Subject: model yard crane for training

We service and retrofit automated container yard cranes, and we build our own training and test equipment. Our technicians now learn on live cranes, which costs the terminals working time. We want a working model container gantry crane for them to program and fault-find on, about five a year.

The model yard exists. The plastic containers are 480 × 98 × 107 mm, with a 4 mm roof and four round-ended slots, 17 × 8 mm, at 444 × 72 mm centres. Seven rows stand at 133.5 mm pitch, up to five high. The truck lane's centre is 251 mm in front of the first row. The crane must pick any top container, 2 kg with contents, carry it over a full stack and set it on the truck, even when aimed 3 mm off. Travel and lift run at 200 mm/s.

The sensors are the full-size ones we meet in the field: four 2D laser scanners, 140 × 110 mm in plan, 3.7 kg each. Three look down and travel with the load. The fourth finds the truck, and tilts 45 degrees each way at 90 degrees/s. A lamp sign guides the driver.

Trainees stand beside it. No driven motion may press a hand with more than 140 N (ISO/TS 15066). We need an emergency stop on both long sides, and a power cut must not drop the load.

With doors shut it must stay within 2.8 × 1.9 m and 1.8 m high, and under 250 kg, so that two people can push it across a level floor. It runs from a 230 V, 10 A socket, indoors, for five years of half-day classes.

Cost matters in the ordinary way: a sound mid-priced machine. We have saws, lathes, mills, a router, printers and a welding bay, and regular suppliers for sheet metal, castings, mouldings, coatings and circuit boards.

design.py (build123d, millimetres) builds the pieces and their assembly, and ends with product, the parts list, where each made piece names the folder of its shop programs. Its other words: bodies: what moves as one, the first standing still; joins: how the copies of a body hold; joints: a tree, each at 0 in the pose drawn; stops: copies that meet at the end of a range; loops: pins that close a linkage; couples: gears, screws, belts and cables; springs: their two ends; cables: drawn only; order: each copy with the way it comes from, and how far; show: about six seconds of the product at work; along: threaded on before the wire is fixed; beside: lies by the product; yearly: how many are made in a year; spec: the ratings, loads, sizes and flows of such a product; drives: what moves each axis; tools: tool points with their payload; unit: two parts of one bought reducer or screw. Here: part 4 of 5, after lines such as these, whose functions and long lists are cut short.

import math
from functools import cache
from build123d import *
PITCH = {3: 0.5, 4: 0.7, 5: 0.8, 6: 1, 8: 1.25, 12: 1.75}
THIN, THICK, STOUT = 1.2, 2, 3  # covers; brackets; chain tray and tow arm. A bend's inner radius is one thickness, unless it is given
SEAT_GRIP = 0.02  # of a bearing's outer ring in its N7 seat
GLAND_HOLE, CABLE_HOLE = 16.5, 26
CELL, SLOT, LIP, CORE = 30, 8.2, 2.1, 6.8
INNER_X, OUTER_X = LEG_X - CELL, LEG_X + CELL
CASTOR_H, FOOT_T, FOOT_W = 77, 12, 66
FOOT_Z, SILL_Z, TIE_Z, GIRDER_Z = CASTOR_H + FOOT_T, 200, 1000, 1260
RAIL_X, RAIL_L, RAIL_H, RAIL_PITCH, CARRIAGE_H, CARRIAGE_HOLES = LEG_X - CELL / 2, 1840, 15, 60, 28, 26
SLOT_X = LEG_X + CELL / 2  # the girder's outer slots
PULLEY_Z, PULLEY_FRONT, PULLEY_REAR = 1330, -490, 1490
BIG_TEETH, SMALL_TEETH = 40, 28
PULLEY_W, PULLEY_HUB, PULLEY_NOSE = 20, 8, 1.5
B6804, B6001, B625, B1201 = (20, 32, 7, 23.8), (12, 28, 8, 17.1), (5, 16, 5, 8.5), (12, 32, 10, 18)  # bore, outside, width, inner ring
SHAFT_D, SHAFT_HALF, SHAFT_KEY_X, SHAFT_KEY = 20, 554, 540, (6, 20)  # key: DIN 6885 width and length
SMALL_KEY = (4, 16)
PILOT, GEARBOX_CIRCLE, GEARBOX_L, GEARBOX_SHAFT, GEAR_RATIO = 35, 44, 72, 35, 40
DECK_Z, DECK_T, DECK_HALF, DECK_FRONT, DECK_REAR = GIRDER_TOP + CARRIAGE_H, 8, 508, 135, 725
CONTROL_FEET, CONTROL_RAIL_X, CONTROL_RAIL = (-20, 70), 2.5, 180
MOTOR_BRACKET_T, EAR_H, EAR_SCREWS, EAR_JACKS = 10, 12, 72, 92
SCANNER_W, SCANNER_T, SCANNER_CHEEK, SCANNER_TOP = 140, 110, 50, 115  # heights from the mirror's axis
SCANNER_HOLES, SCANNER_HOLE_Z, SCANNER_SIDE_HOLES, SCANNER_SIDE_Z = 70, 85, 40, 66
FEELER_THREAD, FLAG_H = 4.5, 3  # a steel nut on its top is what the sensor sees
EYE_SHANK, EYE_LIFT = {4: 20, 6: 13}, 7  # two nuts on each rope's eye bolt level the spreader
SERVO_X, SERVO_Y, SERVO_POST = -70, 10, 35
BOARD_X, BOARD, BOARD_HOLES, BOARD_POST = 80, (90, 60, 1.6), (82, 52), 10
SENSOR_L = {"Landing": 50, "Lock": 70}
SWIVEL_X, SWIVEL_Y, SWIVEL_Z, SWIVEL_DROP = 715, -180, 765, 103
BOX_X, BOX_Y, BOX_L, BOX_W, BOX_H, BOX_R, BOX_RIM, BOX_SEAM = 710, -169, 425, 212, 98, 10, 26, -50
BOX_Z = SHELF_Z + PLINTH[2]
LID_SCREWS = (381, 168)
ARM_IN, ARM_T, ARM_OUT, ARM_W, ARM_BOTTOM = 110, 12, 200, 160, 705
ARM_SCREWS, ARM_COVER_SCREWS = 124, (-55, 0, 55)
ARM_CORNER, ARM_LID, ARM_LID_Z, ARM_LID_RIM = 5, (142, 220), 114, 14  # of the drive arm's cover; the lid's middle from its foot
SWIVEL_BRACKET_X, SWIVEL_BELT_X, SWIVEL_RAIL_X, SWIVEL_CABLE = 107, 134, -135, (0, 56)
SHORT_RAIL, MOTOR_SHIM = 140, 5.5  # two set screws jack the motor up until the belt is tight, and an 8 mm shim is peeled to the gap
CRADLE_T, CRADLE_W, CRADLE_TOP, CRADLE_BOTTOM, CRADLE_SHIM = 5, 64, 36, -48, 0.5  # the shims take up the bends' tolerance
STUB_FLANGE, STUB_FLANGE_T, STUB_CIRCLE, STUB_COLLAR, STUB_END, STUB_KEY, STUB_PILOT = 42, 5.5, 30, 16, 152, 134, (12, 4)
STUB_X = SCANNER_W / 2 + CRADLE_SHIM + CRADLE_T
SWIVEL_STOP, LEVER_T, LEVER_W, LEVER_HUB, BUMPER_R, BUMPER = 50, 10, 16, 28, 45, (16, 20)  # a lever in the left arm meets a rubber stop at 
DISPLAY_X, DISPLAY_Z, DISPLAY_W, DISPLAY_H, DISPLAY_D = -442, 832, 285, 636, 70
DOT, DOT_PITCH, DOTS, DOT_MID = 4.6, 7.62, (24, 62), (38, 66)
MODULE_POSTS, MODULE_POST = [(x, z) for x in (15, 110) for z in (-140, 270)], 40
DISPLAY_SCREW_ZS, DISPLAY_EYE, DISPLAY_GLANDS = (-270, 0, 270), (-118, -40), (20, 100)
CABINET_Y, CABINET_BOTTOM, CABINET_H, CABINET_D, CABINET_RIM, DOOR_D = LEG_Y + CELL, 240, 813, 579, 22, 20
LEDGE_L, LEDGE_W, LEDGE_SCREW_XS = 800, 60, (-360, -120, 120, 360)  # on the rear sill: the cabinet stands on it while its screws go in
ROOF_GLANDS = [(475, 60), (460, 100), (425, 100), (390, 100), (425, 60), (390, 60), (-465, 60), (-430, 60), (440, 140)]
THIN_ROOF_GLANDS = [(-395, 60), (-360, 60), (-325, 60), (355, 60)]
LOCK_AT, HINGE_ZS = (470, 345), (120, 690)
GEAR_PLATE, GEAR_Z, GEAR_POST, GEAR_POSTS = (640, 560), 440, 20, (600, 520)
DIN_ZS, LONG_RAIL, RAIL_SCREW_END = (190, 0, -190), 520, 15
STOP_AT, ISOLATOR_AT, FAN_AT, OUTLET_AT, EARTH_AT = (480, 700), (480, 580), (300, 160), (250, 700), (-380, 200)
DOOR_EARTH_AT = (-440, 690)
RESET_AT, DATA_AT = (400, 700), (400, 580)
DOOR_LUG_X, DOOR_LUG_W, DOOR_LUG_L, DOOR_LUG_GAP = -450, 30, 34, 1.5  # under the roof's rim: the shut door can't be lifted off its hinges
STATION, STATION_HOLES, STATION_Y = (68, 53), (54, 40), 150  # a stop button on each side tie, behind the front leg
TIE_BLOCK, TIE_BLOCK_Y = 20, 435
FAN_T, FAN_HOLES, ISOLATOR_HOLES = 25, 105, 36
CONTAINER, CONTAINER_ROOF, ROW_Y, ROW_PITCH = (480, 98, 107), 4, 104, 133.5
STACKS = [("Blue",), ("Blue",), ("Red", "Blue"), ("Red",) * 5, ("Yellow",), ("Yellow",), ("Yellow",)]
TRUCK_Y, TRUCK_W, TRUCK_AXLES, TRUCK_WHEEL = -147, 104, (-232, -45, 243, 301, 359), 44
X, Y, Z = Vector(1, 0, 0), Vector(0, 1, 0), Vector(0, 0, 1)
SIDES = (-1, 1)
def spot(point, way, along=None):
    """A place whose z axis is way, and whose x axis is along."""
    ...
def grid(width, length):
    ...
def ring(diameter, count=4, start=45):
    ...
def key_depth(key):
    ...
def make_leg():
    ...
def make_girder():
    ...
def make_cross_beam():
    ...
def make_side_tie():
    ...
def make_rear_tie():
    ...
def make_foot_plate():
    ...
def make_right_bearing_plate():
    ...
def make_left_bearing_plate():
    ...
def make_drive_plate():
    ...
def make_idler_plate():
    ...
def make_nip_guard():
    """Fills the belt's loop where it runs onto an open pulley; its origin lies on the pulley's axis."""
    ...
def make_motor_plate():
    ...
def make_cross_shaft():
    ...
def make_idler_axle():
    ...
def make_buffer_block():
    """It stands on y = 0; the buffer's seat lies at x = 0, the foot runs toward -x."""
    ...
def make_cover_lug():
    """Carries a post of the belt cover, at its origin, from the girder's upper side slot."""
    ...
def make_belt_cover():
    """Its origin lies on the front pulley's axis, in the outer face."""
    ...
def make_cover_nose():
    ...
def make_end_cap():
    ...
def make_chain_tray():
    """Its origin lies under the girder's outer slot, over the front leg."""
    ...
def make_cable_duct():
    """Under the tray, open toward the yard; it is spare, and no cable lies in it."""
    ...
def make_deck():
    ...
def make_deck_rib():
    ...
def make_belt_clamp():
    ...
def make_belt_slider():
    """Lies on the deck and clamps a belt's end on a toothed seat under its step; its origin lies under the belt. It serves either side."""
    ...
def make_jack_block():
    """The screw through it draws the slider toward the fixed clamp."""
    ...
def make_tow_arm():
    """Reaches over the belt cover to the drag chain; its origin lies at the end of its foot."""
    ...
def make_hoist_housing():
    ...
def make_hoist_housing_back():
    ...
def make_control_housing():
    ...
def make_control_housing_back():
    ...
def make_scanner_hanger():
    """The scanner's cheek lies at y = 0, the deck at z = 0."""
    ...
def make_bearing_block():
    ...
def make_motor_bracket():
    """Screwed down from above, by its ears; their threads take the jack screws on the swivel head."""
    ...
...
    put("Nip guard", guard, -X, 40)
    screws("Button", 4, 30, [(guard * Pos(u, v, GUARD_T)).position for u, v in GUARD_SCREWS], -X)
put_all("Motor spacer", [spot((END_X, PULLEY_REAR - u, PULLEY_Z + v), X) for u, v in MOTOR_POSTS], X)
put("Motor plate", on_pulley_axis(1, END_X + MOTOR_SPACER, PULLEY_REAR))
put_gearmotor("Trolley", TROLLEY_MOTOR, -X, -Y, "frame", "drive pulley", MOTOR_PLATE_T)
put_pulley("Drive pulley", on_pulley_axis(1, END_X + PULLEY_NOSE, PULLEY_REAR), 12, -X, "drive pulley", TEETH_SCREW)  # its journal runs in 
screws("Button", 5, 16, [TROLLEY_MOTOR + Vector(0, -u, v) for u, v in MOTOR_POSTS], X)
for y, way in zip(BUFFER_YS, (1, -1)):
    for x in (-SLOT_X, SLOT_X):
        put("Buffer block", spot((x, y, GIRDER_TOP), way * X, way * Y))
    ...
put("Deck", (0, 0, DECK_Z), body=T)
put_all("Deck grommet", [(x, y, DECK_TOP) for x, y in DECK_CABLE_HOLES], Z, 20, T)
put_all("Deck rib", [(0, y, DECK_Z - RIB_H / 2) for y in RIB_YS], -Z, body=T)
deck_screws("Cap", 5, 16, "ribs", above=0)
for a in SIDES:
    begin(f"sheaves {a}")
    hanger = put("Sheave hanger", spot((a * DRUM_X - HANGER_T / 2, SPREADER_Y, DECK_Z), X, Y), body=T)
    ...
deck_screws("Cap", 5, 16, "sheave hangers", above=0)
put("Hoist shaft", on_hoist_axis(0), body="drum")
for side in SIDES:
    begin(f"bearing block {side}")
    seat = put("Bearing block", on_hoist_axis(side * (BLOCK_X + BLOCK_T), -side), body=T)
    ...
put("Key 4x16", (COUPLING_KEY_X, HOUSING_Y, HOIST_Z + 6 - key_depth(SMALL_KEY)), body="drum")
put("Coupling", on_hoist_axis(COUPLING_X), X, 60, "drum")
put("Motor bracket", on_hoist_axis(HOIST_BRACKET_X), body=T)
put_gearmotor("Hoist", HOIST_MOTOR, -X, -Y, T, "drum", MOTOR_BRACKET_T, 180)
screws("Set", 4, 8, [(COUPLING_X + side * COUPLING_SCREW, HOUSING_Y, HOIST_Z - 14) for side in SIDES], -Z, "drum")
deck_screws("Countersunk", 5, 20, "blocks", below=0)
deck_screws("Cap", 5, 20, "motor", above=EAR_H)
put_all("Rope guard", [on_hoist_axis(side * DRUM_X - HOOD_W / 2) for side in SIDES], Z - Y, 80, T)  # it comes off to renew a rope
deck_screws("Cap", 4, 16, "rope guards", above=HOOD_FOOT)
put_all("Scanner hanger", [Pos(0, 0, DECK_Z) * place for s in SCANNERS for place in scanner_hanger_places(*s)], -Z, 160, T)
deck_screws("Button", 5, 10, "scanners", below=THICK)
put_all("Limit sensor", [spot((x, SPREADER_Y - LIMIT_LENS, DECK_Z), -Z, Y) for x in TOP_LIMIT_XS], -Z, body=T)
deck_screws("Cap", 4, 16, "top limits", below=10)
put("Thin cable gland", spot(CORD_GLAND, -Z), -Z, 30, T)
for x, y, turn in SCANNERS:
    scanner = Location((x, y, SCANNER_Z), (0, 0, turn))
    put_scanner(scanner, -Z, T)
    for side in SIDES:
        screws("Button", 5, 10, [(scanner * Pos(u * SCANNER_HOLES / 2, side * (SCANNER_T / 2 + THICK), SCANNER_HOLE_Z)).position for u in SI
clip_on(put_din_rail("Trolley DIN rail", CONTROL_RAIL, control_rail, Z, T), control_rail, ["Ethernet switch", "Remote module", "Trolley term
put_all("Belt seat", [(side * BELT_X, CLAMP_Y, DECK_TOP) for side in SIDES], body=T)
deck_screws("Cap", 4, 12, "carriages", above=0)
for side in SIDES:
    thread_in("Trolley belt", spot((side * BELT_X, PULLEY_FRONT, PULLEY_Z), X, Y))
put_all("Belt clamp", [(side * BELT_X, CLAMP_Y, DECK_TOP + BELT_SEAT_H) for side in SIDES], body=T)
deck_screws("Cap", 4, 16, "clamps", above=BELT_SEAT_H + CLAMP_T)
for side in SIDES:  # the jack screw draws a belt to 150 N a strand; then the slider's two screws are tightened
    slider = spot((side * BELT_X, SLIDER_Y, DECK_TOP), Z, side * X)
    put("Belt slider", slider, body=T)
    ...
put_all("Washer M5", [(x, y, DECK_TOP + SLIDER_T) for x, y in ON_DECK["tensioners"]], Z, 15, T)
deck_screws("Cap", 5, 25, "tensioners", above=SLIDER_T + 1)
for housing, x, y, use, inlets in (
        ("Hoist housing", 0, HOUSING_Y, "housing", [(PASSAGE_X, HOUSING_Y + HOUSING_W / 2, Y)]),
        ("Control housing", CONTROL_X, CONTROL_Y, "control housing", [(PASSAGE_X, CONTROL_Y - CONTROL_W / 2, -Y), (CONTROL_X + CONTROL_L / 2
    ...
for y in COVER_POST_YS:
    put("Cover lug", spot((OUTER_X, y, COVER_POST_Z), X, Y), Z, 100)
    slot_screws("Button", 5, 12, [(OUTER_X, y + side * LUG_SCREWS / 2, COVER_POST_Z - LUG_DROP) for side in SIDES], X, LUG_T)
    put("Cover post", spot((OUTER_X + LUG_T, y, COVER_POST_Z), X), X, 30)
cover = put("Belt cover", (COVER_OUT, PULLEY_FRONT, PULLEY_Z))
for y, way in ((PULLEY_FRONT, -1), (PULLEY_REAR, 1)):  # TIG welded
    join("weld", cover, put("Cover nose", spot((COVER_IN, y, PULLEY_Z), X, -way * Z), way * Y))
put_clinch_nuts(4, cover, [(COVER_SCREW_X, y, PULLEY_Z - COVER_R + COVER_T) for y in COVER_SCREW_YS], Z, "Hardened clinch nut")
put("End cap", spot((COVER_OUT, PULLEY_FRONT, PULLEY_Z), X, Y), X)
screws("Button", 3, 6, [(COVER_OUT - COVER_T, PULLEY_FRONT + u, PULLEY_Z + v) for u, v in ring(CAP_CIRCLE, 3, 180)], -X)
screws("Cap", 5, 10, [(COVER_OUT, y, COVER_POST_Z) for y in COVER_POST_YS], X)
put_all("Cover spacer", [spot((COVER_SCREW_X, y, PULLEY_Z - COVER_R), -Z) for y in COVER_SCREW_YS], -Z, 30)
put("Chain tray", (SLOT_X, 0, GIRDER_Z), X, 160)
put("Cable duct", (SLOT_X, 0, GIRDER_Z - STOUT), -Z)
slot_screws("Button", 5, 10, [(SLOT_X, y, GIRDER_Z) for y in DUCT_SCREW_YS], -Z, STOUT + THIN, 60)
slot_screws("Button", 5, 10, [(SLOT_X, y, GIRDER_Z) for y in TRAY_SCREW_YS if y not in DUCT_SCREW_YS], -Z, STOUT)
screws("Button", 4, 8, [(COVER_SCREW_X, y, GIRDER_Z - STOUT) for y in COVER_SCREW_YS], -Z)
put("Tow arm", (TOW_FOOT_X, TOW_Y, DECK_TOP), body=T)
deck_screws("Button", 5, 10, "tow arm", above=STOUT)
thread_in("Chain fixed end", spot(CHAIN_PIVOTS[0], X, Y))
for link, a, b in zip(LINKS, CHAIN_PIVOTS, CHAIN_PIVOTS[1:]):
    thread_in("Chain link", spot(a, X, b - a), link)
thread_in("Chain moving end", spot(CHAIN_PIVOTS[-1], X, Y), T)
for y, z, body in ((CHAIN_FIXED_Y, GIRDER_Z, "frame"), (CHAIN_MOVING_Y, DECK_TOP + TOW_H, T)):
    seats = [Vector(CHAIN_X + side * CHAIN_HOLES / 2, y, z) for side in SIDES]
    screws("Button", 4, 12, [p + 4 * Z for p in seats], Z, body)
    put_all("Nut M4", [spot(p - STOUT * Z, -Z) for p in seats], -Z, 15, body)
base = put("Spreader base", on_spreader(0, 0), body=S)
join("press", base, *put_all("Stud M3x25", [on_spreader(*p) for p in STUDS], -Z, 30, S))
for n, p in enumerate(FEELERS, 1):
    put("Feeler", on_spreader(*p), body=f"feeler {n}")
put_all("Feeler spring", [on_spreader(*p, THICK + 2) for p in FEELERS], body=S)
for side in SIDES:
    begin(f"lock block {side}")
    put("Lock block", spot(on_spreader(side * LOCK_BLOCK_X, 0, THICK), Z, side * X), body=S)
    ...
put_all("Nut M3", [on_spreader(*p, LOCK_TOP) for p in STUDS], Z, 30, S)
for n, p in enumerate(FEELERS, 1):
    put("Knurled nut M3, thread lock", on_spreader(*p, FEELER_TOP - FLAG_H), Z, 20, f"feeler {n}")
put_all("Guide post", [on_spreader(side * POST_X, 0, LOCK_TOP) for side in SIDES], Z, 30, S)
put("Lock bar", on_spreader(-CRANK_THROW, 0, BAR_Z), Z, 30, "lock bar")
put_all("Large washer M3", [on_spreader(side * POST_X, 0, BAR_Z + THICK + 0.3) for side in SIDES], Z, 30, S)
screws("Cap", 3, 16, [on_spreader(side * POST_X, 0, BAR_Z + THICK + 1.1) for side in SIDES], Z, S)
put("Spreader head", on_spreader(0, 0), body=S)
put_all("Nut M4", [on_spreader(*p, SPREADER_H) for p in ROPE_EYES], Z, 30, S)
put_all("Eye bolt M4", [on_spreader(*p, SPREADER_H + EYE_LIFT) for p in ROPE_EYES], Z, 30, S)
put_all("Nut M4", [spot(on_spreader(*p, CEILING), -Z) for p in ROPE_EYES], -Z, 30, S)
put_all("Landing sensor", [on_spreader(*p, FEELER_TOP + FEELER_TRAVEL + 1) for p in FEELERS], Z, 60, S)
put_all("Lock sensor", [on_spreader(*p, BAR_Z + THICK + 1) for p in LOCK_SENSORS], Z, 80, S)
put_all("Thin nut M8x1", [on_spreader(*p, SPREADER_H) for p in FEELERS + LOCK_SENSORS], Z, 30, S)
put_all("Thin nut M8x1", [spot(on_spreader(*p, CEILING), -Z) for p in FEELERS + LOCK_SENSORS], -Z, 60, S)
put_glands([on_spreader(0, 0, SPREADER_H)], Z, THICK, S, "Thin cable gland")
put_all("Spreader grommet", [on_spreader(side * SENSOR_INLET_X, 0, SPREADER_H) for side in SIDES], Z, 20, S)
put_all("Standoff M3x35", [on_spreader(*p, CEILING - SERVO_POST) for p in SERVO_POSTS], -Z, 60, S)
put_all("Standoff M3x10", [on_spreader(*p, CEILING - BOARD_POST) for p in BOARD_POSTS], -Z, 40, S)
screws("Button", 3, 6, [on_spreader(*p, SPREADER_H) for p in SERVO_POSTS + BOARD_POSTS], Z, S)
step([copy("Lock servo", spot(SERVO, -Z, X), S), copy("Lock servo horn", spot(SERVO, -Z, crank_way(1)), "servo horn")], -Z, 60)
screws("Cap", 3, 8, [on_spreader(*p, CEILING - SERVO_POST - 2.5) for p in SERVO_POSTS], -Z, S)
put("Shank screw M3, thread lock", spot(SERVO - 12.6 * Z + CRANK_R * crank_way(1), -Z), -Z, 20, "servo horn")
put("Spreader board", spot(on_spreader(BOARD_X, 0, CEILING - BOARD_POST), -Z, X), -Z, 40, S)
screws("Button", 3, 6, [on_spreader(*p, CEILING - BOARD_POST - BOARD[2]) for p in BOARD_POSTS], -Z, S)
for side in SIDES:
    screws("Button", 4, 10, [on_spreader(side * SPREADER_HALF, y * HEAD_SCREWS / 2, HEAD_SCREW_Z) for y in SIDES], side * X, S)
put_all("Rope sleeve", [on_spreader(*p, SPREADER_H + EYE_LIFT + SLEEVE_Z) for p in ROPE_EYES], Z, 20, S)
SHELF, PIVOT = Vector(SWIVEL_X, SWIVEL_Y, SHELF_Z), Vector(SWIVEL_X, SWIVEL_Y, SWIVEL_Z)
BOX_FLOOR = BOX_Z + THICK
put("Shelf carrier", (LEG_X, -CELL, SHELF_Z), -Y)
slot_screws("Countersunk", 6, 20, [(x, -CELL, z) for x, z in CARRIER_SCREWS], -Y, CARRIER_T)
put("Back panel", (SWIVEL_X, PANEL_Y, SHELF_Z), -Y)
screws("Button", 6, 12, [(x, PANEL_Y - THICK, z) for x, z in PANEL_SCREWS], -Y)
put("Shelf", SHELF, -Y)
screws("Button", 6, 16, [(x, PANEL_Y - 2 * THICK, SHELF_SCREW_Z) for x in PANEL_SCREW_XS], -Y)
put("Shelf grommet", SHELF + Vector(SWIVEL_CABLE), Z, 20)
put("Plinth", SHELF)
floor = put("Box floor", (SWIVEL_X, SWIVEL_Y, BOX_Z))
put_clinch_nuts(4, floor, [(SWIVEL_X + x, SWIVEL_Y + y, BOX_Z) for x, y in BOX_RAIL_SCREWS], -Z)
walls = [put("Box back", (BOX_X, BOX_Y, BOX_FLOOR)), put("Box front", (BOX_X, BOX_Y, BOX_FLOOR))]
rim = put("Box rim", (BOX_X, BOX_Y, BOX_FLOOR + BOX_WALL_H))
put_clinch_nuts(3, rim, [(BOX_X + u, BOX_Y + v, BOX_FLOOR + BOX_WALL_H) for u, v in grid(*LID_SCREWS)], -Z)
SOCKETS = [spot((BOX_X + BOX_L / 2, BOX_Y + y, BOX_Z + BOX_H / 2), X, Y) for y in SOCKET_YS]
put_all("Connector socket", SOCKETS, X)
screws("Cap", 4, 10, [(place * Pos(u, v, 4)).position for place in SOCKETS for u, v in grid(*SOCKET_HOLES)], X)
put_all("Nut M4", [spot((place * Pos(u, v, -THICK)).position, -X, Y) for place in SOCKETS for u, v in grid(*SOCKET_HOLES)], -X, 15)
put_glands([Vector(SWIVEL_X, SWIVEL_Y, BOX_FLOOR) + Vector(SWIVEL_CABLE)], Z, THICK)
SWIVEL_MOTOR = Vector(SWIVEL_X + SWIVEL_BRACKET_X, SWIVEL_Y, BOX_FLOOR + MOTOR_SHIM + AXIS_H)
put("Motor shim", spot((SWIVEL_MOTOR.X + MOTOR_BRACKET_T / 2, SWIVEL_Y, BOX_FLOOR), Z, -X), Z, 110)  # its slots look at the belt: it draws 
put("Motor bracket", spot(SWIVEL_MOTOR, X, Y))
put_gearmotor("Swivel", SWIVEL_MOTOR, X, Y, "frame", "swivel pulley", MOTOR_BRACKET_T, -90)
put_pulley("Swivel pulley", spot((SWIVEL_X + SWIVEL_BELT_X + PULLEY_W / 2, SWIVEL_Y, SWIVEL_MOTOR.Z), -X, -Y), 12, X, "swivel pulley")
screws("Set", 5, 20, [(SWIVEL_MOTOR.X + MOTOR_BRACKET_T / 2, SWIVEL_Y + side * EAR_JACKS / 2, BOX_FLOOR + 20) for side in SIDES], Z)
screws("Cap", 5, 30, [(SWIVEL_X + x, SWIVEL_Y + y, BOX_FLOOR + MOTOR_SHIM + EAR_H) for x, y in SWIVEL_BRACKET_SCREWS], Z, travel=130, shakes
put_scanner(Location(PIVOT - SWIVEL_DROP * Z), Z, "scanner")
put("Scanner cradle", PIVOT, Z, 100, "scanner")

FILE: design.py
for side in SIDES:
    out = side * X
    put("Cradle shim", spot(PIVOT + Vector(side * SCANNER_W / 2, 0, SCANNER_SIDE_Z - SWIVEL_DROP), out, -Z), -Z, 30, "scanner")
    screws("Button", 5, 12, [PIVOT + Vector(side * STUB_X, u * SCANNER_SIDE_HOLES / 2, SCANNER_SIDE_Z - SWIVEL_DROP) for u in SIDES], out, "scanner")
    put("Stub shaft", spot(PIVOT + STUB_X * out, out, side * Y), out, 30, "scanner")
    screws("Cap", 4, 10, [PIVOT + Vector(side * (STUB_X + STUB_FLANGE_T), u, v) for u, v in ring(STUB_CIRCLE)], out, "scanner")
    begin(f"arm {side}")
    seat = put("Arm plate", spot(PIVOT + (ARM_IN + ARM_T) * out, -out, -side * Y))
    put_bearing("1201", spot(PIVOT + ARM_IN * out, out), -out, "scanner", "frame", seat)
    finish(out, 60)
    put("Key 4x16", PIVOT + Vector(side * STUB_KEY, 0, 6 - key_depth(SMALL_KEY)), Z, 30, "scanner")
put("Stop lever", spot(PIVOT - (STUB_KEY - LEVER_T / 2) * X, -X, Z), -X, 40, "scanner")
screws("Set", 4, 8, [PIVOT + Vector(-STUB_KEY, 0, -LEVER_HUB / 2)], -Z, "scanner")
put_all("Swivel stop", [spot(PIVOT + Vector(-ARM_IN - ARM_T, *p), -X) for p in BUMPERS], -X, 30)
screws("Cap", 6, 30, [PIVOT + Vector(-ARM_IN - ARM_T - BUMPER[1], *p) for p in BUMPERS], -X, shakes=True)
put_pulley("Swivel pulley", spot(PIVOT + (SWIVEL_BELT_X - PULLEY_W / 2) * X, X, Y), 12, X, "scanner")
finish(-Z, 200)
screws("Cap", 5, 30, [(SWIVEL_X + x, SWIVEL_Y + y, BOX_FLOOR) for x, y in ARM_SCREWS_AT], Z, travel=130, shakes=True)
thread_in("Swivel belt", spot(PIVOT + SWIVEL_BELT_X * X, X, Z))
put("Bearing arm cover", spot((SWIVEL_X - ARM_IN, SWIVEL_Y, ARM_BOTTOM), Z, -X), -Z, 260)
ARM_LID_AT = Vector(SWIVEL_X + ARM_OUT, SWIVEL_Y, ARM_BOTTOM + ARM_LID_Z)
begin("drive arm cover")

cover = put("Drive arm cover", (SWIVEL_X + ARM_IN, SWIVEL_Y, ARM_BOTTOM))
put_clinch_nuts(3, cover, [ARM_LID_AT + Vector(-THIN, *p) for p in ARM_LID_SCREWS], -X)
put("Arm lid", spot(ARM_LID_AT, X, Y), X)
screws("Button", 3, 5, [ARM_LID_AT + Vector(THIN, *p) for p in ARM_LID_SCREWS], X)
finish(-Z, 260)
screws("Button", 4, 8, [(SWIVEL_X + side * (ARM_IN + ARM_T / 2), SWIVEL_Y + y, ARM_BOTTOM) for side in SIDES for y in ARM_COVER_SCREWS], -Z)
box_rail = spot((SWIVEL_X + SWIVEL_RAIL_X, BOX_Y, BOX_FLOOR), Z, Y)
clip_on(put_din_rail("Short DIN rail", SHORT_RAIL, box_rail, Z), box_rail, ["Servo drive"], -27, Z)
put("Box lid", (BOX_X, BOX_Y, BOX_Z + BOX_H))
screws("Button", 3, 5, [(BOX_X + u, BOX_Y + v, BOX_Z + BOX_H + THIN) for u, v in grid(*LID_SCREWS)], Z)
put_all("Connector plug", SOCKETS, X)
TIE_TOP = Vector(SLOT_X, TIE_BLOCK_Y, TIE_Z + 1.5 * CELL)
put("Tie block", TIE_TOP)
slot_screws("Button", 5, 12, [TIE_TOP], Z, 5, 40)

# ---- 7. Display
DISPLAY = Vector(DISPLAY_X, -CELL, DISPLAY_Z)
begin("display")
back = put("Display back", DISPLAY)
for side in SIDES:
    put_clinch_nuts(3, back, [DISPLAY + Vector(side * (DISPLAY_W / 2 - THIN - THICK), DISPLAY_SCREW_Y, z) for z in DISPLAY_SCREW_ZS], -side * X)
begin("lamp module")
step([copy(f"LED {part}", spot(DISPLAY + Vector(DOT_MID[0], -THICK - MODULE_POST, DOT_MID[1]), -Y, X)) for part in ("module", "louvre")], -Y, 60)
put_all("Module spacer", [spot(DISPLAY + Vector(x, -THICK - MODULE_POST, z), Y) for x, z in MODULE_POSTS], Y, 20)
finish(-Y, 60)
screws("Button", 4, 8, [DISPLAY + Vector(x, 0, z) for x, z in MODULE_POSTS], Y)
begin("display case")
put("Display case", DISPLAY)
put("Eye bolt M6", spot(DISPLAY + Vector(*DISPLAY_EYE, DISPLAY_H / 2), Z, Vector(1, 0.8)))
put("Nut M6", spot(DISPLAY + Vector(*DISPLAY_EYE, DISPLAY_H / 2 - THIN), -Z), -Z, 20)
put_glands([DISPLAY + Vector(x, DISPLAY_EYE[1], -DISPLAY_H / 2) for x in DISPLAY_GLANDS], -Z, THIN)
finish(-Y, 100)
for side in SIDES:
    screws("Button", 3, 5, [DISPLAY + Vector(side * DISPLAY_W / 2, DISPLAY_SCREW_Y, z) for z in DISPLAY_SCREW_ZS], side * X)
finish(-Y, 120)
slot_screws("Button", 6, 8, [DISPLAY + Vector(x, 0, z) for x, z in DISPLAY_MOUNTS], -Y, THICK)


# ---- 8. Cabinet
def in_cabinet(x, y, z):
    return Vector(x, CABINET_Y + y, CABINET_BOTTOM + z)


GEAR_FACE, DOOR_FACE = THIN + GEAR_POST + THICK, CABINET_D + 1 + DOOR_D
HINGE = in_cabinet(-OUTER_X - 7, CABINET_D + 0.5, 0)
put("Cabinet ledge", in_cabinet(0, 0, 0), Y)
slot_screws("Button", 6, 10, [in_cabinet(x, 0, -LEDGE_DROP) for x in LEDGE_SCREW_XS], Y, STOUT)
begin("cabinet")
shell = put("Cabinet shell", in_cabinet(0, 0, 0))
join("weld", shell, put("Cabinet roof", in_cabinet(0, 0, CABINET_H)), put("Cabinet floor", spot(in_cabinet(0, 0, 0), -Z, -X), -Z))  # TIG tacks
put_glands([in_cabinet(*p, CABINET_H) for p in ROOF_GLANDS], Z, THIN)
put_glands([in_cabinet(*p, CABINET_H) for p in THIN_ROOF_GLANDS], Z, THIN, piece="Thin cable gland")
EARTH_LUG = put_earth_stud(in_cabinet(EARTH_AT[0], 0, EARTH_AT[1]), Y, X)
put_all("Standoff M4x20", [spot(in_cabinet(x, THIN, z), Y) for x, z in GEAR_POSTS_AT], Y)
screws("Button", 4, 8, [in_cabinet(x, 0, z) for x, z in GEAR_POSTS_AT], -Y)
begin("switchgear")
plate = put("Gear plate", spot(in_cabinet(0, GEAR_FACE - THICK, GEAR_Z), Y, -X))
put_clinch_nuts(4, plate, [in_cabinet(x, GEAR_FACE - THICK, GEAR_Z + z) for x, z in LONG_RAIL_SCREWS], -Y)
ROWS = [["Breaker", "Mains filter", "Drive supply", "Logic supply", "Contactor", "Contactor", "Safety relay"],
        ["Servo drive", "Servo drive", "Controller", "Cabinet switch", "Brake chopper", "Brake relay"], ["Terminal strip"]]
for z, row in zip(DIN_ZS, ROWS):
    rail_place = spot(in_cabinet(0, GEAR_FACE, GEAR_Z + z), Y, -X)
    clip_on(put_din_rail("Long DIN rail", LONG_RAIL, rail_place, Y), rail_place, row, -220, Y)
finish(Y, 620)
screws("Button", 4, 8, [in_cabinet(x, GEAR_FACE, z) for x, z in GEAR_POSTS_AT], Y)
put("Fan", spot(in_cabinet(THIN - OUTER_X, *FAN_AT), X, Y), X)
screws("Button", 4, 30, [in_cabinet(-OUTER_X, *p) for p in FAN_SCREWS], -X)
put_all("Nut M4", [spot(in_cabinet(THIN + FAN_T - OUTER_X, *p), X) for p in FAN_SCREWS], X, 15)
finish(Y, 200)
put_all("Large washer M6", [spot(in_cabinet(x, THIN, z), Y) for x, z in CABINET_MOUNTS], Y, 15)
slot_screws("Button", 6, 10, [in_cabinet(x, 0, z) for x, z in CABINET_MOUNTS], Y, THIN + 1.6)
put("Data socket", spot(in_cabinet(-OUTER_X, *DATA_AT), -X, Y), -X)
put("Gland nut", spot(in_cabinet(THIN - OUTER_X, *DATA_AT), X), X, 14)
for front, back, at in (("Emergency stop button", "Emergency stop contacts", STOP_AT), ("Reset button", "Reset contacts", RESET_AT), ("Isolator handle", "Isolator contacts", ISOLATOR_AT)):
    put(front, spot(in_cabinet(-OUTER_X, *at), -X, Y), -X)
    put(back, spot(in_cabinet(-OUTER_X, *at), -X, Y), X)
screws("Button", 4, 16, [in_cabinet(-OUTER_X - 5, *p) for p in ISOLATOR_SCREWS], -X)
CAM_LOCK = spot(in_cabinet(LOCK_AT[0], DOOR_FACE, LOCK_AT[1]), Y, X)
begin("door")
door = put("Cabinet door", in_cabinet(0, DOOR_FACE, 0), body="door")
join("weld", door, put("Door lug", in_cabinet(DOOR_LUG_X, DOOR_FACE - THIN, CABINET_H - CABINET_RIM - DOOR_LUG_GAP), -Y, body="door"))
step([copy("Cam lock barrel", CAM_LOCK, "door"), copy("Cam lock plug", CAM_LOCK, "door lock")], Y, 50)
put("Cam lock nut", CAM_LOCK * Pos(0, 0, -THIN - 3), -Y, 40, "door")
put("Cam lock cam", CAM_LOCK, -Y, 20, "door lock")
DOOR_LUG = put_earth_stud(in_cabinet(DOOR_EARTH_AT[0], DOOR_FACE, DOOR_EARTH_AT[1]), -Y, -Z, "door")
finish(Y, 100, path=[[-20, 0, 0], [0, 100, 0]])
for z in HINGE_ZS:
    halves = step([copy("Hinge pin half", HINGE + z * Z), copy("Hinge socket half", HINGE + z * Z, "door")], -X, 40)
    join("weld", shell, halves[0])
    join("weld", door, halves[1])
STATIONS = [spot((side * OUTER_X, STATION_Y, TIE_Z + CELL - STATION_HOLES[1] / 2), side * X, Y) for side in SIDES]
for side, station in zip(SIDES, STATIONS):
    step([copy("Stop station box", station), copy("Stop station button", station * Pos(0, 0, STATION[1]))], side * X, 60)
    slot_screws("Cap", 4, 16, [(station * Pos(u, side * v)).position for u, v in STATION_SCREWS], side * X, STATION_FLOOR, 70)

MAINS_PLUG = Location((900, 125, 0), (0, 0, -65))
put("Mains plug", MAINS_PLUG)

# ---- 9. Containers and truck
for row, stack in enumerate(STACKS):
    below = None
    for level, colour in enumerate(stack):
        lifted = level == 4
        box = put(f"{colour} container", (0, ROW_Y + row * ROW_PITCH, level * CONTAINER[2]), Z, 120, "load" if lifted else "frame")
        if below and not lifted:
            join("rests", box, below)
        below = box
step([copy(f"Truck {part}", (0, TRUCK_Y, 0)) for part in ("chassis", "cab", "tail plate")], -Y, 200)


def copies(piece, shape):
    return [place * shape for place in PLACES[piece]]


if __name__ == "__main__":
    assembly = Compound(children=[
        *copies("Leg", make_leg()),  # Leg
        *copies("Foot plate", make_foot_plate()),  # Foot plate
        *copies("Castor plate", make_castor_plate()),  # Castor plate
        *copies("Castor housing", make_castor_housing()),  # Castor housing
        *copies("Castor wheel", make_castor_wheel()),  # Castor wheel
        *copies("Castor pad", make_castor_pad()),  # Castor pad
        *copies("Castor thumb wheel", make_castor_thumb_wheel()),  # Castor thumb wheel
        *copies("Cross beam", make_cross_beam()),  # Cross beam
        *copies("Corner bracket", make_corner_bracket()),  # Corner bracket
        *copies("Hammer nut M6", make_hammer_nut(6)),  # Hammer nut M6
        *copies("Rear tie", make_rear_tie()),  # Rear tie
        *copies("Side tie", make_side_tie()),  # Side tie
        *copies("Girder", make_girder()),  # Girder
        *copies("Rail", make_rail()),  # Rail
        *copies("Hammer nut M4", make_hammer_nut(4)),  # Hammer nut M4
        *copies("Carriage", make_carriage()),  # Carriage
        *copies("Left bearing plate", make_left_bearing_plate()),  # Left bearing plate
        *copies("Bearing 6804 inner ring", make_inner_ring(B6804)),  # Bearing 6804 inner ring
        *copies("Bearing 6804 outer ring", make_outer_ring(B6804)),  # Bearing 6804 outer ring
        *copies("Right bearing plate", make_right_bearing_plate()),  # Right bearing plate
        *copies("Idler plate", make_idler_plate()),  # Idler plate
        *copies("Drive plate", make_drive_plate()),  # Drive plate
        *copies("Cross shaft", make_cross_shaft()),  # Cross shaft
        *copies("Key 6x20", make_key(SHAFT_KEY)),  # Key 6x20
        *copies("Shaft pulley", make_pulley(BIG_TEETH, SHAFT_D, SHAFT_KEY, PULLEY_NOSE)),  # Shaft pulley
        *copies("Idler shim", make_sleeve(12, 17, PULLEY_NOSE)),  # Idler shim
        *copies("Idler pulley", make_pulley(BIG_TEETH, B6001[1] - SEAT_GRIP)),  # Idler pulley
        *copies("Bearing 6001 inner ring", make_inner_ring(B6001)),  # Bearing 6001 inner ring
        *copies("Bearing 6001 outer ring", make_outer_ring(B6001)),  # Bearing 6001 outer ring
        *copies("Idler axle", make_idler_axle()),  # Idler axle
        *copies("Nip guard", make_nip_guard()),  # Nip guard
        *copies("Motor spacer", make_standoff(*STANDOFFS["Motor spacer"])),  # Motor spacer
        *copies("Motor plate", make_motor_plate()),  # Motor plate
        *copies("Trolley gearbox", make_gearbox()),  # Trolley gearbox
        *copies("Trolley motor", make_motor(MOTOR_L["Trolley"])),  # Trolley motor
        *copies("Trolley rotor", make_rotor(MOTOR_L["Trolley"])),  # Trolley rotor
        *copies("Trolley gearbox shaft", make_gearbox_output()),  # Trolley gearbox shaft
        *copies("Drive pulley", make_pulley(BIG_TEETH, 12, SMALL_KEY, PULLEY_NOSE, B6804[2])),  # Drive pulley
        *copies("Buffer block", make_buffer_block()),  # Buffer block
        *copies("Buffer", make_buffer()),  # Buffer
        *copies("Limit sensor", make_limit_sensor()),  # Limit sensor
        *copies("Deck", make_deck()),  # Deck
        *copies("Deck grommet", make_grommet(CABLE_HOLE, DECK_T)),  # Deck grommet
        *copies("Deck rib", make_deck_rib()),  # Deck rib
        *copies("Sheave hanger", make_sheave_hanger()),  # Sheave hanger
        *copies("Slack-rope switch", make_slack_switch()),  # Slack-rope switch
        *copies("Slack-rope lever", make_slack_lever()),  # Slack-rope lever
        *copies("Sheave shim", make_sleeve(5, 8, 2)),  # Sheave shim
        *copies("Sheave", make_sheave()),  # Sheave
        *copies("Bearing 625 inner ring", make_inner_ring(B625)),  # Bearing 625 inner ring
        *copies("Bearing 625 outer ring", make_outer_ring(B625)),  # Bearing 625 outer ring
        *copies("Keeper pin", make_pin(3, 16)),  # Keeper pin
        *copies("Hoist shaft", make_hoist_shaft()),  # Hoist shaft
        *copies("Bearing block", make_bearing_block()),  # Bearing block
        *copies("Key 4x16", make_key(SMALL_KEY)),  # Key 4x16
        *copies("Drum", make_drum()),  # Drum
        *copies("Large washer M3", make_sleeve(3.2, 9, 0.8)),  # Large washer M3
        *copies("Coupling", make_coupling()),  # Coupling
        *copies("Motor bracket", make_motor_bracket()),  # Motor bracket
        *copies("Hoist gearbox", make_gearbox()),  # Hoist gearbox
        *copies("Hoist motor", make_motor(MOTOR_L["Hoist"])),  # Hoist motor
        *copies("Hoist rotor", make_rotor(MOTOR_L["Hoist"])),  # Hoist rotor
        *copies("Hoist gearbox shaft", make_gearbox_output()),  # Hoist gearbox shaft
        *copies("Rope guard", make_rope_guard()),  # Rope guard
        *copies("Scanner hanger", make_scanner_hanger()),  # Scanner hanger
        *copies("Thin cable gland", make_gland(5.2)),  # Thin cable gland
        *copies("Scanner housing", make_scanner_housing()),  # Scanner housing
        *copies("Scanner window", make_scanner_window()),  # Scanner window
        *copies("Scanner head", make_scanner_head()),  # Scanner head
        *copies("Trolley DIN rail", make_din_rail(CONTROL_RAIL)),  # Trolley DIN rail
        *copies("Ethernet switch", make_din_device(*DEVICES["Ethernet switch"][0])),  # Ethernet switch
        *copies("Remote module", make_din_device(*DEVICES["Remote module"][0])),  # Remote module
        *copies("Trolley terminal strip", make_din_device(*DEVICES["Trolley terminal strip"][0])),  # Trolley terminal strip
        *copies("Belt seat", make_belt_seat()),  # Belt seat
        *copies("Trolley belt", make_belt(BIG_TEETH, PULLEY_REAR - PULLEY_FRONT)),  # Trolley belt
        *copies("Belt clamp", make_belt_clamp()),  # Belt clamp
        *copies("Belt slider", make_belt_slider()),  # Belt slider
        *copies("Jack block", make_jack_block()),  # Jack block

        *copies("Washer M5", make_sleeve(5.3, 10, 1)),  # Washer M5
        *copies("Hoist housing", make_hoist_housing()),  # Hoist housing
        *copies("Hoist housing back", make_hoist_housing_back()),  # Hoist housing back
        *copies("Edge strip", make_edge_strip()),  # Edge strip
        *copies("Control housing", make_control_housing()),  # Control housing
        *copies("Control housing back", make_control_housing_back()),  # Control housing back
        *copies("Cover lug", make_cover_lug()),  # Cover lug
        *copies("Hammer nut M5", make_hammer_nut(5)),  # Hammer nut M5
        *copies("Cover post", make_standoff(*STANDOFFS["Cover post"])),  # Cover post
        *copies("Belt cover", make_belt_cover()),  # Belt cover
        *copies("Cover nose", make_cover_nose()),  # Cover nose
        *copies("Hardened clinch nut M4", make_clinch_nut(4, 7.9, 2)),  # Hardened clinch nut M4
        *copies("Clinch nut M4", make_clinch_nut(4, 7.9, 2)),  # Clinch nut M4
        *copies("End cap", make_end_cap()),  # End cap
        *copies("Cover spacer", make_standoff(*STANDOFFS["Cover spacer"])),  # Cover spacer
        *copies("Chain tray", make_chain_tray()),  # Chain tray
        *copies("Cable duct", make_cable_duct()),  # Cable duct
        *copies("Tow arm", make_tow_arm()),  # Tow arm
        *copies("Chain fixed end", make_chain_end(True)),  # Chain fixed end
        *copies("Chain link", make_chain_link()),  # Chain link
        *copies("Chain moving end", make_chain_end(False)),  # Chain moving end
        *copies("Nut M4", make_nut(4, 7, 3.2)),  # Nut M4
        *copies("Spreader base", make_spreader_base()),  # Spreader base
        *copies("Stud M3x25", make_pin(3, 25)),  # Stud M3x25
        *copies("Feeler", make_feeler()),  # Feeler
        *copies("Feeler spring", make_feeler_spring()),  # Feeler spring
        *copies("Lock block", make_lock_block()),  # Lock block
        *copies("Twistlock", make_twistlock()),  # Twistlock
        *copies("Thrust washer", make_sleeve(5.1, 10, 0.5)),  # Thrust washer
        *copies("Lock crank", make_lock_crank()),  # Lock crank
        *copies("Spring pin 2x10", make_sleeve(1.2, 2, 10)),  # Spring pin 2x10
        *copies("Crank pin", make_pin(3, 12)),  # Crank pin
        *copies("Nut M3", make_nut(3, 5.5, 2.4)),  # Nut M3
        *copies("Knurled nut M3, thread lock", make_knurled_nut()),  # Knurled nut M3, thread lock
        *copies("Guide post", make_guide_post()),  # Guide post
        *copies("Lock bar", make_lock_bar()),  # Lock bar
        *copies("Spreader head", make_spreader_head()),  # Spreader head
        *copies("Eye bolt M4", make_eye_bolt(4)),  # Eye bolt M4
        *copies("Landing sensor", make_inductive_sensor(SENSOR_L["Landing"])),  # Landing sensor
        *copies("Lock sensor", make_inductive_sensor(SENSOR_L["Lock"])),  # Lock sensor
        *copies("Thin nut M8x1", make_nut(8, 13, 4)),  # Thin nut M8x1
        *copies("Gland nut", make_nut(16, 21, 5)),  # Gland nut
        *copies("Spreader grommet", make_grommet(GLAND_HOLE, THICK)),  # Spreader grommet
        *copies("Standoff M3x35", make_nut(3, 5.5, SERVO_POST)),  # Standoff M3x35
        *copies("Standoff M3x10", make_nut(3, 5.5, BOARD_POST)),  # Standoff M3x10
        *copies("Lock servo", make_servo_case()),  # Lock servo
        *copies("Lock servo horn", make_servo_output()),  # Lock servo horn
        *copies("Shank screw M3, thread lock", make_shank_screw()),  # Shank screw M3, thread lock
        *copies("Spreader board", make_spreader_board()),  # Spreader board
        *copies("Rope sleeve", make_rope_sleeve()),  # Rope sleeve
        *copies("Shelf carrier", make_shelf_carrier()),  # Shelf carrier
        *copies("Back panel", make_back_panel()),  # Back panel
        *copies("Shelf", make_shelf()),  # Shelf
        *copies("Shelf grommet", make_grommet(CABLE_HOLE, THICK)),  # Shelf grommet
        *copies("Plinth", make_plinth()),  # Plinth
        *copies("Box floor", make_box_floor()),  # Box floor
        *copies("Box back", make_box_back()),  # Box back
        *copies("Box front", make_box_front()),  # Box front
        *copies("Box rim", make_box_rim()),  # Box rim
        *copies("Clinch nut M3", make_clinch_nut(3, 6.3, 1.5)),  # Clinch nut M3
        *copies("Connector socket", make_socket()),  # Connector socket
        *copies("Cable gland", make_gland(10.2)),  # Cable gland
        *copies("Motor shim", make_shim(MOTOR_SHIM, EAR_SCREWS)),  # Motor shim
        *copies("Swivel gearbox", make_gearbox()),  # Swivel gearbox
        *copies("Swivel motor", make_motor(MOTOR_L["Swivel"])),  # Swivel motor
        *copies("Swivel rotor", make_rotor(MOTOR_L["Swivel"])),  # Swivel rotor
        *copies("Swivel gearbox shaft", make_gearbox_output()),  # Swivel gearbox shaft
        *copies("Swivel pulley", make_pulley(SMALL_TEETH, 12, SMALL_KEY)),  # Swivel pulley
        *copies("Scanner cradle", make_scanner_cradle()),  # Scanner cradle
        *copies("Cradle shim", make_shim(CRADLE_SHIM, SCANNER_SIDE_HOLES)),  # Cradle shim
        *copies("Stub shaft", make_stub_shaft()),  # Stub shaft
        *copies("Arm plate", make_arm_plate()),  # Arm plate
        *copies("Bearing 1201 inner ring", make_inner_ring(B1201)),  # Bearing 1201 inner ring
        *copies("Bearing 1201 outer ring", make_outer_ring(B1201)),  # Bearing 1201 outer ring
        *copies("Stop lever", make_stop_lever()),  # Stop lever
        *copies("Swivel stop", make_sleeve(6.1, *BUMPER)),  # Swivel stop
        *copies("Swivel belt", make_belt(SMALL_TEETH, SWIVEL_MOTOR.Z - SWIVEL_Z)),  # Swivel belt
        *copies("Bearing arm cover", make_bearing_arm_cover()),  # Bearing arm cover
        *copies("Drive arm cover", make_drive_arm_cover()),  # Drive arm cover
        *copies("Arm lid", make_arm_lid()),  # Arm lid
        *copies("Short DIN rail", make_din_rail(SHORT_RAIL)),  # Short DIN rail
        *copies("Servo drive", make_din_device(*DEVICES["Servo drive"][0])),  # Servo drive
        *copies("Box lid", make_box_lid()),  # Box lid
        *copies("Connector plug", make_plug()),  # Connector plug
        *copies("Tie block", make_tie_block()),  # Tie block
        *copies("Display back", make_display_back()),  # Display back
        *copies("Module spacer", make_standoff(*STANDOFFS["Module spacer"])),  # Module spacer
        *copies("LED module", make_led_module()),  # LED module
        *copies("LED louvre", make_led_louvre()),  # LED louvre
        *copies("Display case", make_display_case()),  # Display case
        *copies("Eye bolt M6", make_eye_bolt(6)),  # Eye bolt M6
        *copies("Nut M6", make_nut(6, 10, 5.2)),  # Nut M6
        *copies("Cabinet ledge", make_cabinet_ledge()),  # Cabinet ledge
        *copies("Cabinet shell", make_cabinet_shell()),  # Cabinet shell
        *copies("Cabinet roof", make_cabinet_roof()),  # Cabinet roof
        *copies("Cabinet floor", make_cabinet_floor()),  # Cabinet floor
        *copies("Earth stud", make_screw("ISO7380", 6, 16)),  # Earth stud
        *copies("Serrated lock washer", make_sleeve(6.4, 11, 0.7)),  # Serrated lock washer
        *copies("Earth lug", make_earth_lug()),  # Earth lug
        *copies("Standoff M4x20", make_nut(4, 7, GEAR_POST)),  # Standoff M4x20
        *copies("Gear plate", make_gear_plate()),  # Gear plate
        *copies("Long DIN rail", make_din_rail(LONG_RAIL)),  # Long DIN rail
        *copies("Breaker", make_din_device(*DEVICES["Breaker"][0])),  # Breaker
        *copies("Mains filter", make_din_device(*DEVICES["Mains filter"][0])),  # Mains filter
        *copies("Drive supply", make_din_device(*DEVICES["Drive supply"][0])),  # Drive supply
        *copies("Logic supply", make_din_device(*DEVICES["Logic supply"][0])),  # Logic supply
        *copies("Contactor", make_din_device(*DEVICES["Contactor"][0])),  # Contactor
        *copies("Safety relay", make_din_device(*DEVICES["Safety relay"][0])),  # Safety relay
        *copies("Controller", make_din_device(*DEVICES["Controller"][0])),  # Controller
        *copies("Cabinet switch", make_din_device(*DEVICES["Cabinet switch"][0])),  # Cabinet switch
        *copies("Brake chopper", make_din_device(*DEVICES["Brake chopper"][0])),  # Brake chopper
        *copies("Brake relay", make_din_device(*DEVICES["Brake relay"][0])),  # Brake relay
        *copies("Terminal strip", make_din_device(*DEVICES["Terminal strip"][0])),  # Terminal strip
        *copies("Fan", make_fan()),  # Fan
        *copies("Large washer M6", make_sleeve(6.4, 18, 1.6)),  # Large washer M6
        *copies("Data socket", make_data_socket()),  # Data socket
        *copies("Emergency stop button", make_stop_button()),  # Emergency stop button
        *copies("Emergency stop contacts", make_contact_block()),  # Emergency stop contacts
        *copies("Reset button", make_reset_button()),  # Reset button
        *copies("Reset contacts", make_contact_block()),  # Reset contacts
        *copies("Isolator handle", make_isolator_handle()),  # Isolator handle
        *copies("Isolator contacts", make_isolator_contacts()),  # Isolator contacts
        *copies("Cabinet door", make_cabinet_door()),  # Cabinet door
        *copies("Door lug", make_door_lug()),  # Door lug
        *copies("Cam lock barrel", make_cam_lock_barrel()),  # Cam lock barrel
        *copies("Cam lock plug", make_cam_lock_plug()),  # Cam lock plug
        *copies("Cam lock nut", make_nut(19, 22, 3)),  # Cam lock nut
        *copies("Cam lock cam", make_cam_lock_cam()),  # Cam lock cam
        *copies("Hinge pin half", make_hinge_half(True)),  # Hinge pin half
        *copies("Hinge socket half", make_hinge_half(False)),  # Hinge socket half
        *copies("Stop station box", make_station_box()),  # Stop station box
        *copies("Stop station button", make_stop_button()),  # Stop station button
        *copies("Mains plug", make_mains_plug()),  # Mains plug
        *copies("Blue container", make_container()),  # Blue container
        *copies("Red container", make_container()),  # Red container
        *copies("Yellow container", make_container()),  # Yellow container
        *copies("Truck chassis", make_truck_chassis()),  # Truck chassis
        *copies("Truck cab", make_truck_cab()),  # Truck cab
        *copies("Truck tail plate", make_truck_tail_plate()),  # Truck tail plate
        *copies("Button screw M3x5, thread lock", make_screw("ISO7380", 3, 5)),  # Button screw M3x5, thread lock
        *copies("Button screw M3x6, thread lock", make_screw("ISO7380", 3, 6)),  # Button screw M3x6, thread lock
        *copies("Button screw M4x6, thread lock", make_screw("ISO7380", 4, 6)),  # Button screw M4x6, thread lock
        *copies("Button screw M4x8, thread lock", make_screw("ISO7380", 4, 8)),  # Button screw M4x8, thread lock
        *copies("Button screw M4x10, thread lock", make_screw("ISO7380", 4, 10)),  # Button screw M4x10, thread lock
        *copies("Button screw M4x12, thread lock", make_screw("ISO7380", 4, 12)),  # Button screw M4x12, thread lock
        *copies("Button screw M4x16, thread lock", make_screw("ISO7380", 4, 16)),  # Button screw M4x16, thread lock
        *copies("Button screw M4x30, thread lock", make_screw("ISO7380", 4, 30)),  # Button screw M4x30, thread lock
        *copies("Button screw M5x10, thread lock", make_screw("ISO7380", 5, 10)),  # Button screw M5x10, thread lock
        *copies("Button screw M5x12, thread lock", make_screw("ISO7380", 5, 12)),  # Button screw M5x12, thread lock
        *copies("Button screw M5x16, thread lock", make_screw("ISO7380", 5, 16)),  # Button screw M5x16, thread lock
        *copies("Button screw M6x8, thread lock", make_screw("ISO7380", 6, 8)),  # Button screw M6x8, thread lock
        *copies("Button screw M6x10, thread lock", make_screw("ISO7380", 6, 10)),  # Button screw M6x10, thread lock
        *copies("Button screw M6x12, thread lock", make_screw("ISO7380", 6, 12)),  # Button screw M6x12, thread lock
        *copies("Button screw M6x16, thread lock", make_screw("ISO7380", 6, 16)),  # Button screw M6x16, thread lock
        *copies("Cap screw M3x8, thread lock", make_screw("ISO4762", 3, 8)),  # Cap screw M3x8, thread lock
        *copies("Cap screw M3x16, thread lock", make_screw("ISO4762", 3, 16)),  # Cap screw M3x16, thread lock
        *copies("Cap screw M4x8, thread lock", make_screw("ISO4762", 4, 8)),  # Cap screw M4x8, thread lock
        *copies("Cap screw M4x10", make_screw("ISO4762", 4, 10)),  # Cap screw M4x10
        *copies("Cap screw M4x10, thread lock", make_screw("ISO4762", 4, 10)),  # Cap screw M4x10, thread lock
        *copies("Cap screw M4x12, thread lock", make_screw("ISO4762", 4, 12)),  # Cap screw M4x12, thread lock
        *copies("Cap screw M4x16", make_screw("ISO4762", 4, 16)),  # Cap screw M4x16
        *copies("Cap screw M4x16, thread lock", make_screw("ISO4762", 4, 16)),  # Cap screw M4x16, thread lock
        *copies("Cap screw M5x10", make_screw("ISO4762", 5, 10)),  # Cap screw M5x10
        *copies("Cap screw M5x14, thread lock", make_screw("ISO4762", 5, 14)),  # Cap screw M5x14, thread lock
        *copies("Cap screw M5x16, thread lock", make_screw("ISO4762", 5, 16)),  # Cap screw M5x16, thread lock
        *copies("Cap screw M5x20, thread lock", make_screw("ISO4762", 5, 20)),  # Cap screw M5x20, thread lock
        *copies("Cap screw M5x25, thread lock", make_screw("ISO4762", 5, 25)),  # Cap screw M5x25, thread lock
        *copies("Cap screw M5x30, thread lock", make_screw("ISO4762", 5, 30)),  # Cap screw M5x30, thread lock
        *copies("Cap screw M5x50, thread lock", make_screw("ISO4762", 5, 50)),  # Cap screw M5x50, thread lock
        *copies("Cap screw M6x12", make_screw("ISO4762", 6, 12)),  # Cap screw M6x12
        *copies("Cap screw M6x20", make_screw("ISO4762", 6, 20)),  # Cap screw M6x20
        *copies("Cap screw M6x30, thread lock", make_screw("ISO4762", 6, 30)),  # Cap screw M6x30, thread lock
        *copies("Cap screw M6x35, thread lock", make_screw("ISO4762", 6, 35)),  # Cap screw M6x35, thread lock
        *copies("Countersunk screw M5x20, thread lock", make_screw("ISO10642", 5, 20)),  # Countersunk screw M5x20, thread lock
        *copies("Countersunk screw M6x20", make_screw("ISO10642", 6, 20)),  # Countersunk screw M6x20
        *copies("Countersunk screw M8x30", make_screw("ISO10642", 8, 30)),  # Countersunk screw M8x30
        *copies("Set screw M4x8, thread lock", make_screw("ISO4026", 4, 8)),  # Set screw M4x8, thread lock
        *copies("Set screw M5x20, thread lock", make_screw("ISO4026", 5, 20)),  # Set screw M5x20, thread lock
    ])


# ======== The product ========

def made(material, finish, *names, folder=None):
    for name in names:
        PIECES[name] = {"folder": folder or name.lower().replace(" ", "_"), "material": material, "finish": finish}


def bought(name, what, material=None, finish=None, grams=None, **more):
    PIECES[name] = {"bought": what, **{k: v for k, v in (("material", material), ("finish", finish), ("grams", grams)) if v}, **more}


def thread(d, start, end, male=False, pitch=None):
    return {"male": male, "d": d, "pitch": pitch or PITCH[d], "from": start, "to": end}


def tapped(d, points, depth, way=Z):
    return [thread(d, Vector(p), Vector(p) - depth * way) for p in points]


GREY, BLACK = "#6a6c6e paint", "#1b1c1d paint"
made("aluminium 6063-T6", "anodised aluminium", "Leg", "Girder", "Cross beam", "Side tie", "Rear tie")
made("aluminium 6061-T6", "anodised aluminium", "Right bearing plate", "Left bearing plate", "Drive plate", "Idler plate", "Nip guard", "Motor plate", "Deck", "Deck rib",
     "Belt clamp", "Belt slider", "Jack block", "Bearing block", "Motor bracket", "Drum", "Rope guard", "Sheave hanger", "Lock block", "Shelf carrier", "Arm plate", "Stop lever")
made("aluminium 6061-T6", "aluminium", "Lock crank")
made("aluminium 6061-T6", GREY, "Plinth")
made("aluminium 6061-T6", BLACK, "End cap", "Buffer block")
made("aluminium 5052-H32", "anodised aluminium", "Spreader base", "Spreader head")
made("stainless steel 304", "stainless steel", "Belt cover", "Cover nose", "Cover lug", "Chain tray", "Cable duct", "Tow arm", "Lock bar", "Shelf", "Bearing arm cover",
     "Scanner cradle", "Cabinet shell", "Cabinet roof", "Cabinet floor", "Cabinet door", "Door lug", "Cabinet ledge")
made("stainless steel 303", "stainless steel", "Idler axle", "Hoist shaft", "Stub shaft", "Twistlock", "Feeler")
made("steel DC01", GREY, "Hoist housing", "Hoist housing back", "Control housing", "Control housing back", "Box floor", "Box front", "Box back", "Box rim", "Drive arm cover", "Arm lid")
made("steel DC01", BLACK, "Scanner hanger", "Back panel", "Box lid", "Display back", "Display case")
made("mild steel S235", "blackened steel", "Foot plate")
made("steel C45", "ground steel", "Cross shaft")
made("galvanised steel DX51D", "zinc steel", "Gear plate")
made("acetal (POM)", "black plastic", "Sheave")
made("brass C360", "brass", "Guide post")
made("stainless steel 304", "stainless steel", "Feeler spring")
made("FR4", "green", "Spreader board")

for d in (4, 5, 6):
    bought(f"Hammer nut M{d}", f"hammer nut for profile 30, slot 8, M{d}, steel", "mild steel", "zinc steel", 3.2, threads=[thread(d, [0, 0, 1.6], [0, 0, -4.2])])
for name, what in (("Nut M3", "ISO4032 M3"), ("Nut M4", "ISO4032 M4"), ("Nut M6", "ISO4032 M6"), ("Thin nut M8x1", "ISO4035 M8x1"), ("Clinch nut M3", "CLINCH M3"),
                   ("Clinch nut M4", "CLINCH M4"), ("Stud M3x25", "STUD M3x25"), ("Crank pin", "ISO2338 3x12"), ("Keeper pin", "ISO2338 3x16"),
                   ("Washer M5", "ISO7089 M5")):
    bought(name, what)
bought("Hardened clinch nut M4", "CLINCH M4", "hardened stainless steel", "stainless steel")  # the grade that is sold for stainless sheet
for size in ("6804", "6001", "625"):
    for part in ("inner", "outer"):
        bought(f"Bearing {size} {part} ring", f"BEARING {size}")
for part in ("inner", "outer"):
    bought(f"Bearing 1201 {part} ring", "self-aligning ball bearing 1201, 12 x 32 x 10", "bearing steel", "ground steel")
for width, length in (SHAFT_KEY, SMALL_KEY):
    bought(f"Key {width}x{length}", f"parallel key DIN6885 A {width} x {width} x {length}, steel C45", "steel C45", "steel")
for d, length in ((3, 35), (3, 10), (4, 20)):
    bought(f"Standoff M{d}x{length}", f"hexagon standoff M{d} x {length}, brass", "brass", "brass", threads=[thread(d, [0, 0, 0], [0, 0, length])])
for d in (4, 6):
    bought(f"Eye bolt M{d}", f"eye bolt M{d} x {EYE_SHANK[d]}, stainless", "stainless steel", "stainless steel" if d == 4 else BLACK, threads=[thread(d, [0, 0, 0], [0, 0, -EYE_SHANK[d]], True)])
for name, (d, _, length, stud, depth) in STANDOFFS.items():
    bought(name, f"hexagon standoff M{d} x {length}, male and female, steel", "steel", "zinc steel", threads=[thread(d, [0, 0, 0], [0, 0, -stud], True), *tapped(d, [(0, 0, length)], depth)])
bought("Idler shim", "shim ring 12 x 17 x 1.5", "steel", "steel")
bought("Sheave shim", "shim ring 5 x 8 x 2", "steel", "steel")
for name, thickness in (("Motor shim", 8), ("Cradle shim", 1)):
    bought(name, f"peelable laminated shim, slotted for M5, {thickness} thick in leaves of 0.05, peeled to fit", "aluminium", "aluminium")
bought("Swivel stop", f"rubber stop on a steel bush, 6 x {BUMPER[0]} x {BUMPER[1]}", "steel", "black rubber", 12)
bought("Rope sleeve", "oval crimp sleeve for wire rope of 1 mm", "aluminium", "aluminium")
bought("Tie block", "cable tie block for profile 30, screwed on, M5", "PA6", "grey plastic", 6)
bought("Knurled nut M3, thread lock", "flat knurled nut DIN 467 M3, steel", "steel", "zinc steel", threads=[thread(3, [0, 0, 0], [0, 0, FLAG_H])])
bought("Thrust washer", "PTFE washer 5 x 10 x 0.5", "PTFE", "white plastic")
bought("Large washer M3", "large washer ISO 7093 M3", "steel", "zinc steel")
bought("Large washer M6", "large washer ISO 7093 M6", "steel", "zinc steel")
bought("Spring pin 2x10", "slotted spring pin ISO 8752 2 x 10, heavy duty", "spring steel", "blackened steel")
bought("Corner bracket", "die-cast corner bracket 60 x 60 for profile 30, slot 8", "aluminium", "aluminium", 110)
CASTOR = "levelling castor 50 mm, stem M12, 250 kg"
bought("Castor plate", CASTOR, "steel", "zinc steel", 150, threads=[thread(12, [0, 0, CASTOR_H], [0, 0, FOOT_Z], True)])
bought("Castor housing", CASTOR, "aluminium", "#e6dfd0 paint", 300)
bought("Castor wheel", CASTOR, "PA6", "black plastic", 45)
bought("Castor pad", CASTOR, "steel", "black rubber", 70)
bought("Castor thumb wheel", CASTOR, "PA6", "#d8452a plastic", 10)
GUIDE = f"profile rail and carriage 15, standard, {RAIL_L} long, 11.4 kN"
bought("Rail", GUIDE, "bearing steel", "ground steel", 2670)
bought("Carriage", GUIDE, "bearing steel", "ground steel", 180, threads=tapped(4, [(u, v, CARRIAGE_H) for u, v in grid(CARRIAGE_HOLES, CARRIAGE_HOLES)], 5))
for name, teeth, bore in (("Shaft pulley", BIG_TEETH, SHAFT_D), ("Swivel pulley", SMALL_TEETH, 12)):
    bought(name, f"timing pulley HTD 5M, {teeth} teeth, 15 mm belt, bore {bore}, keyway", "aluminium", "aluminium",
           threads=tapped(4, [(0, -bore / 2 - 7.5, HUB_SCREW)], 7.5, -Y))
bought("Drive pulley", f"timing pulley HTD 5M, {BIG_TEETH} teeth, 15 mm belt, bore 12, keyway, hub 20 h6", "aluminium", "aluminium", threads=tapped(4, [(0, -14, TEETH_SCREW)], 8, -Y))
bought("Idler pulley", f"timing idler pulley HTD 5M, {BIG_TEETH} teeth, 15 mm belt, for two bearings 6001", "aluminium", "aluminium")
bought("Trolley belt", "timing belt HTD 5M, 15 wide, open, 4120 long, ends in the clamps", "rubber", "black rubber", 250, flexible=True)
bought("Swivel belt", "timing belt HTD 5M, 15 wide, endless, 650 long, 130 teeth", "rubber", "black rubber", 35, flexible=True)
bought("Belt seat", "toothed clamp plate for belt HTD 5M, 15 wide", "aluminium", "aluminium")
for axis, brake in (("Trolley", ""), ("Hoist", ", spring brake 24 V 0.32 N m"), ("Swivel", "")):
    what = f"{axis.lower()} servo gearmotor, output 11 N m, 48 V 100 W 3000 rpm, absolute encoder{brake}, planetary gearbox {GEAR_RATIO}:1"
    bought(f"{axis} gearbox", what, "aluminium", BLACK, 600, threads=tapped(4, ring(GEARBOX_CIRCLE), 9))
    bought(f"{axis} gearbox shaft", what, "steel", "steel", 180)
    bought(f"{axis} motor", what, "steel", BLACK, 620 if brake else 420)
    bought(f"{axis} rotor", what, "steel", "steel", 130)
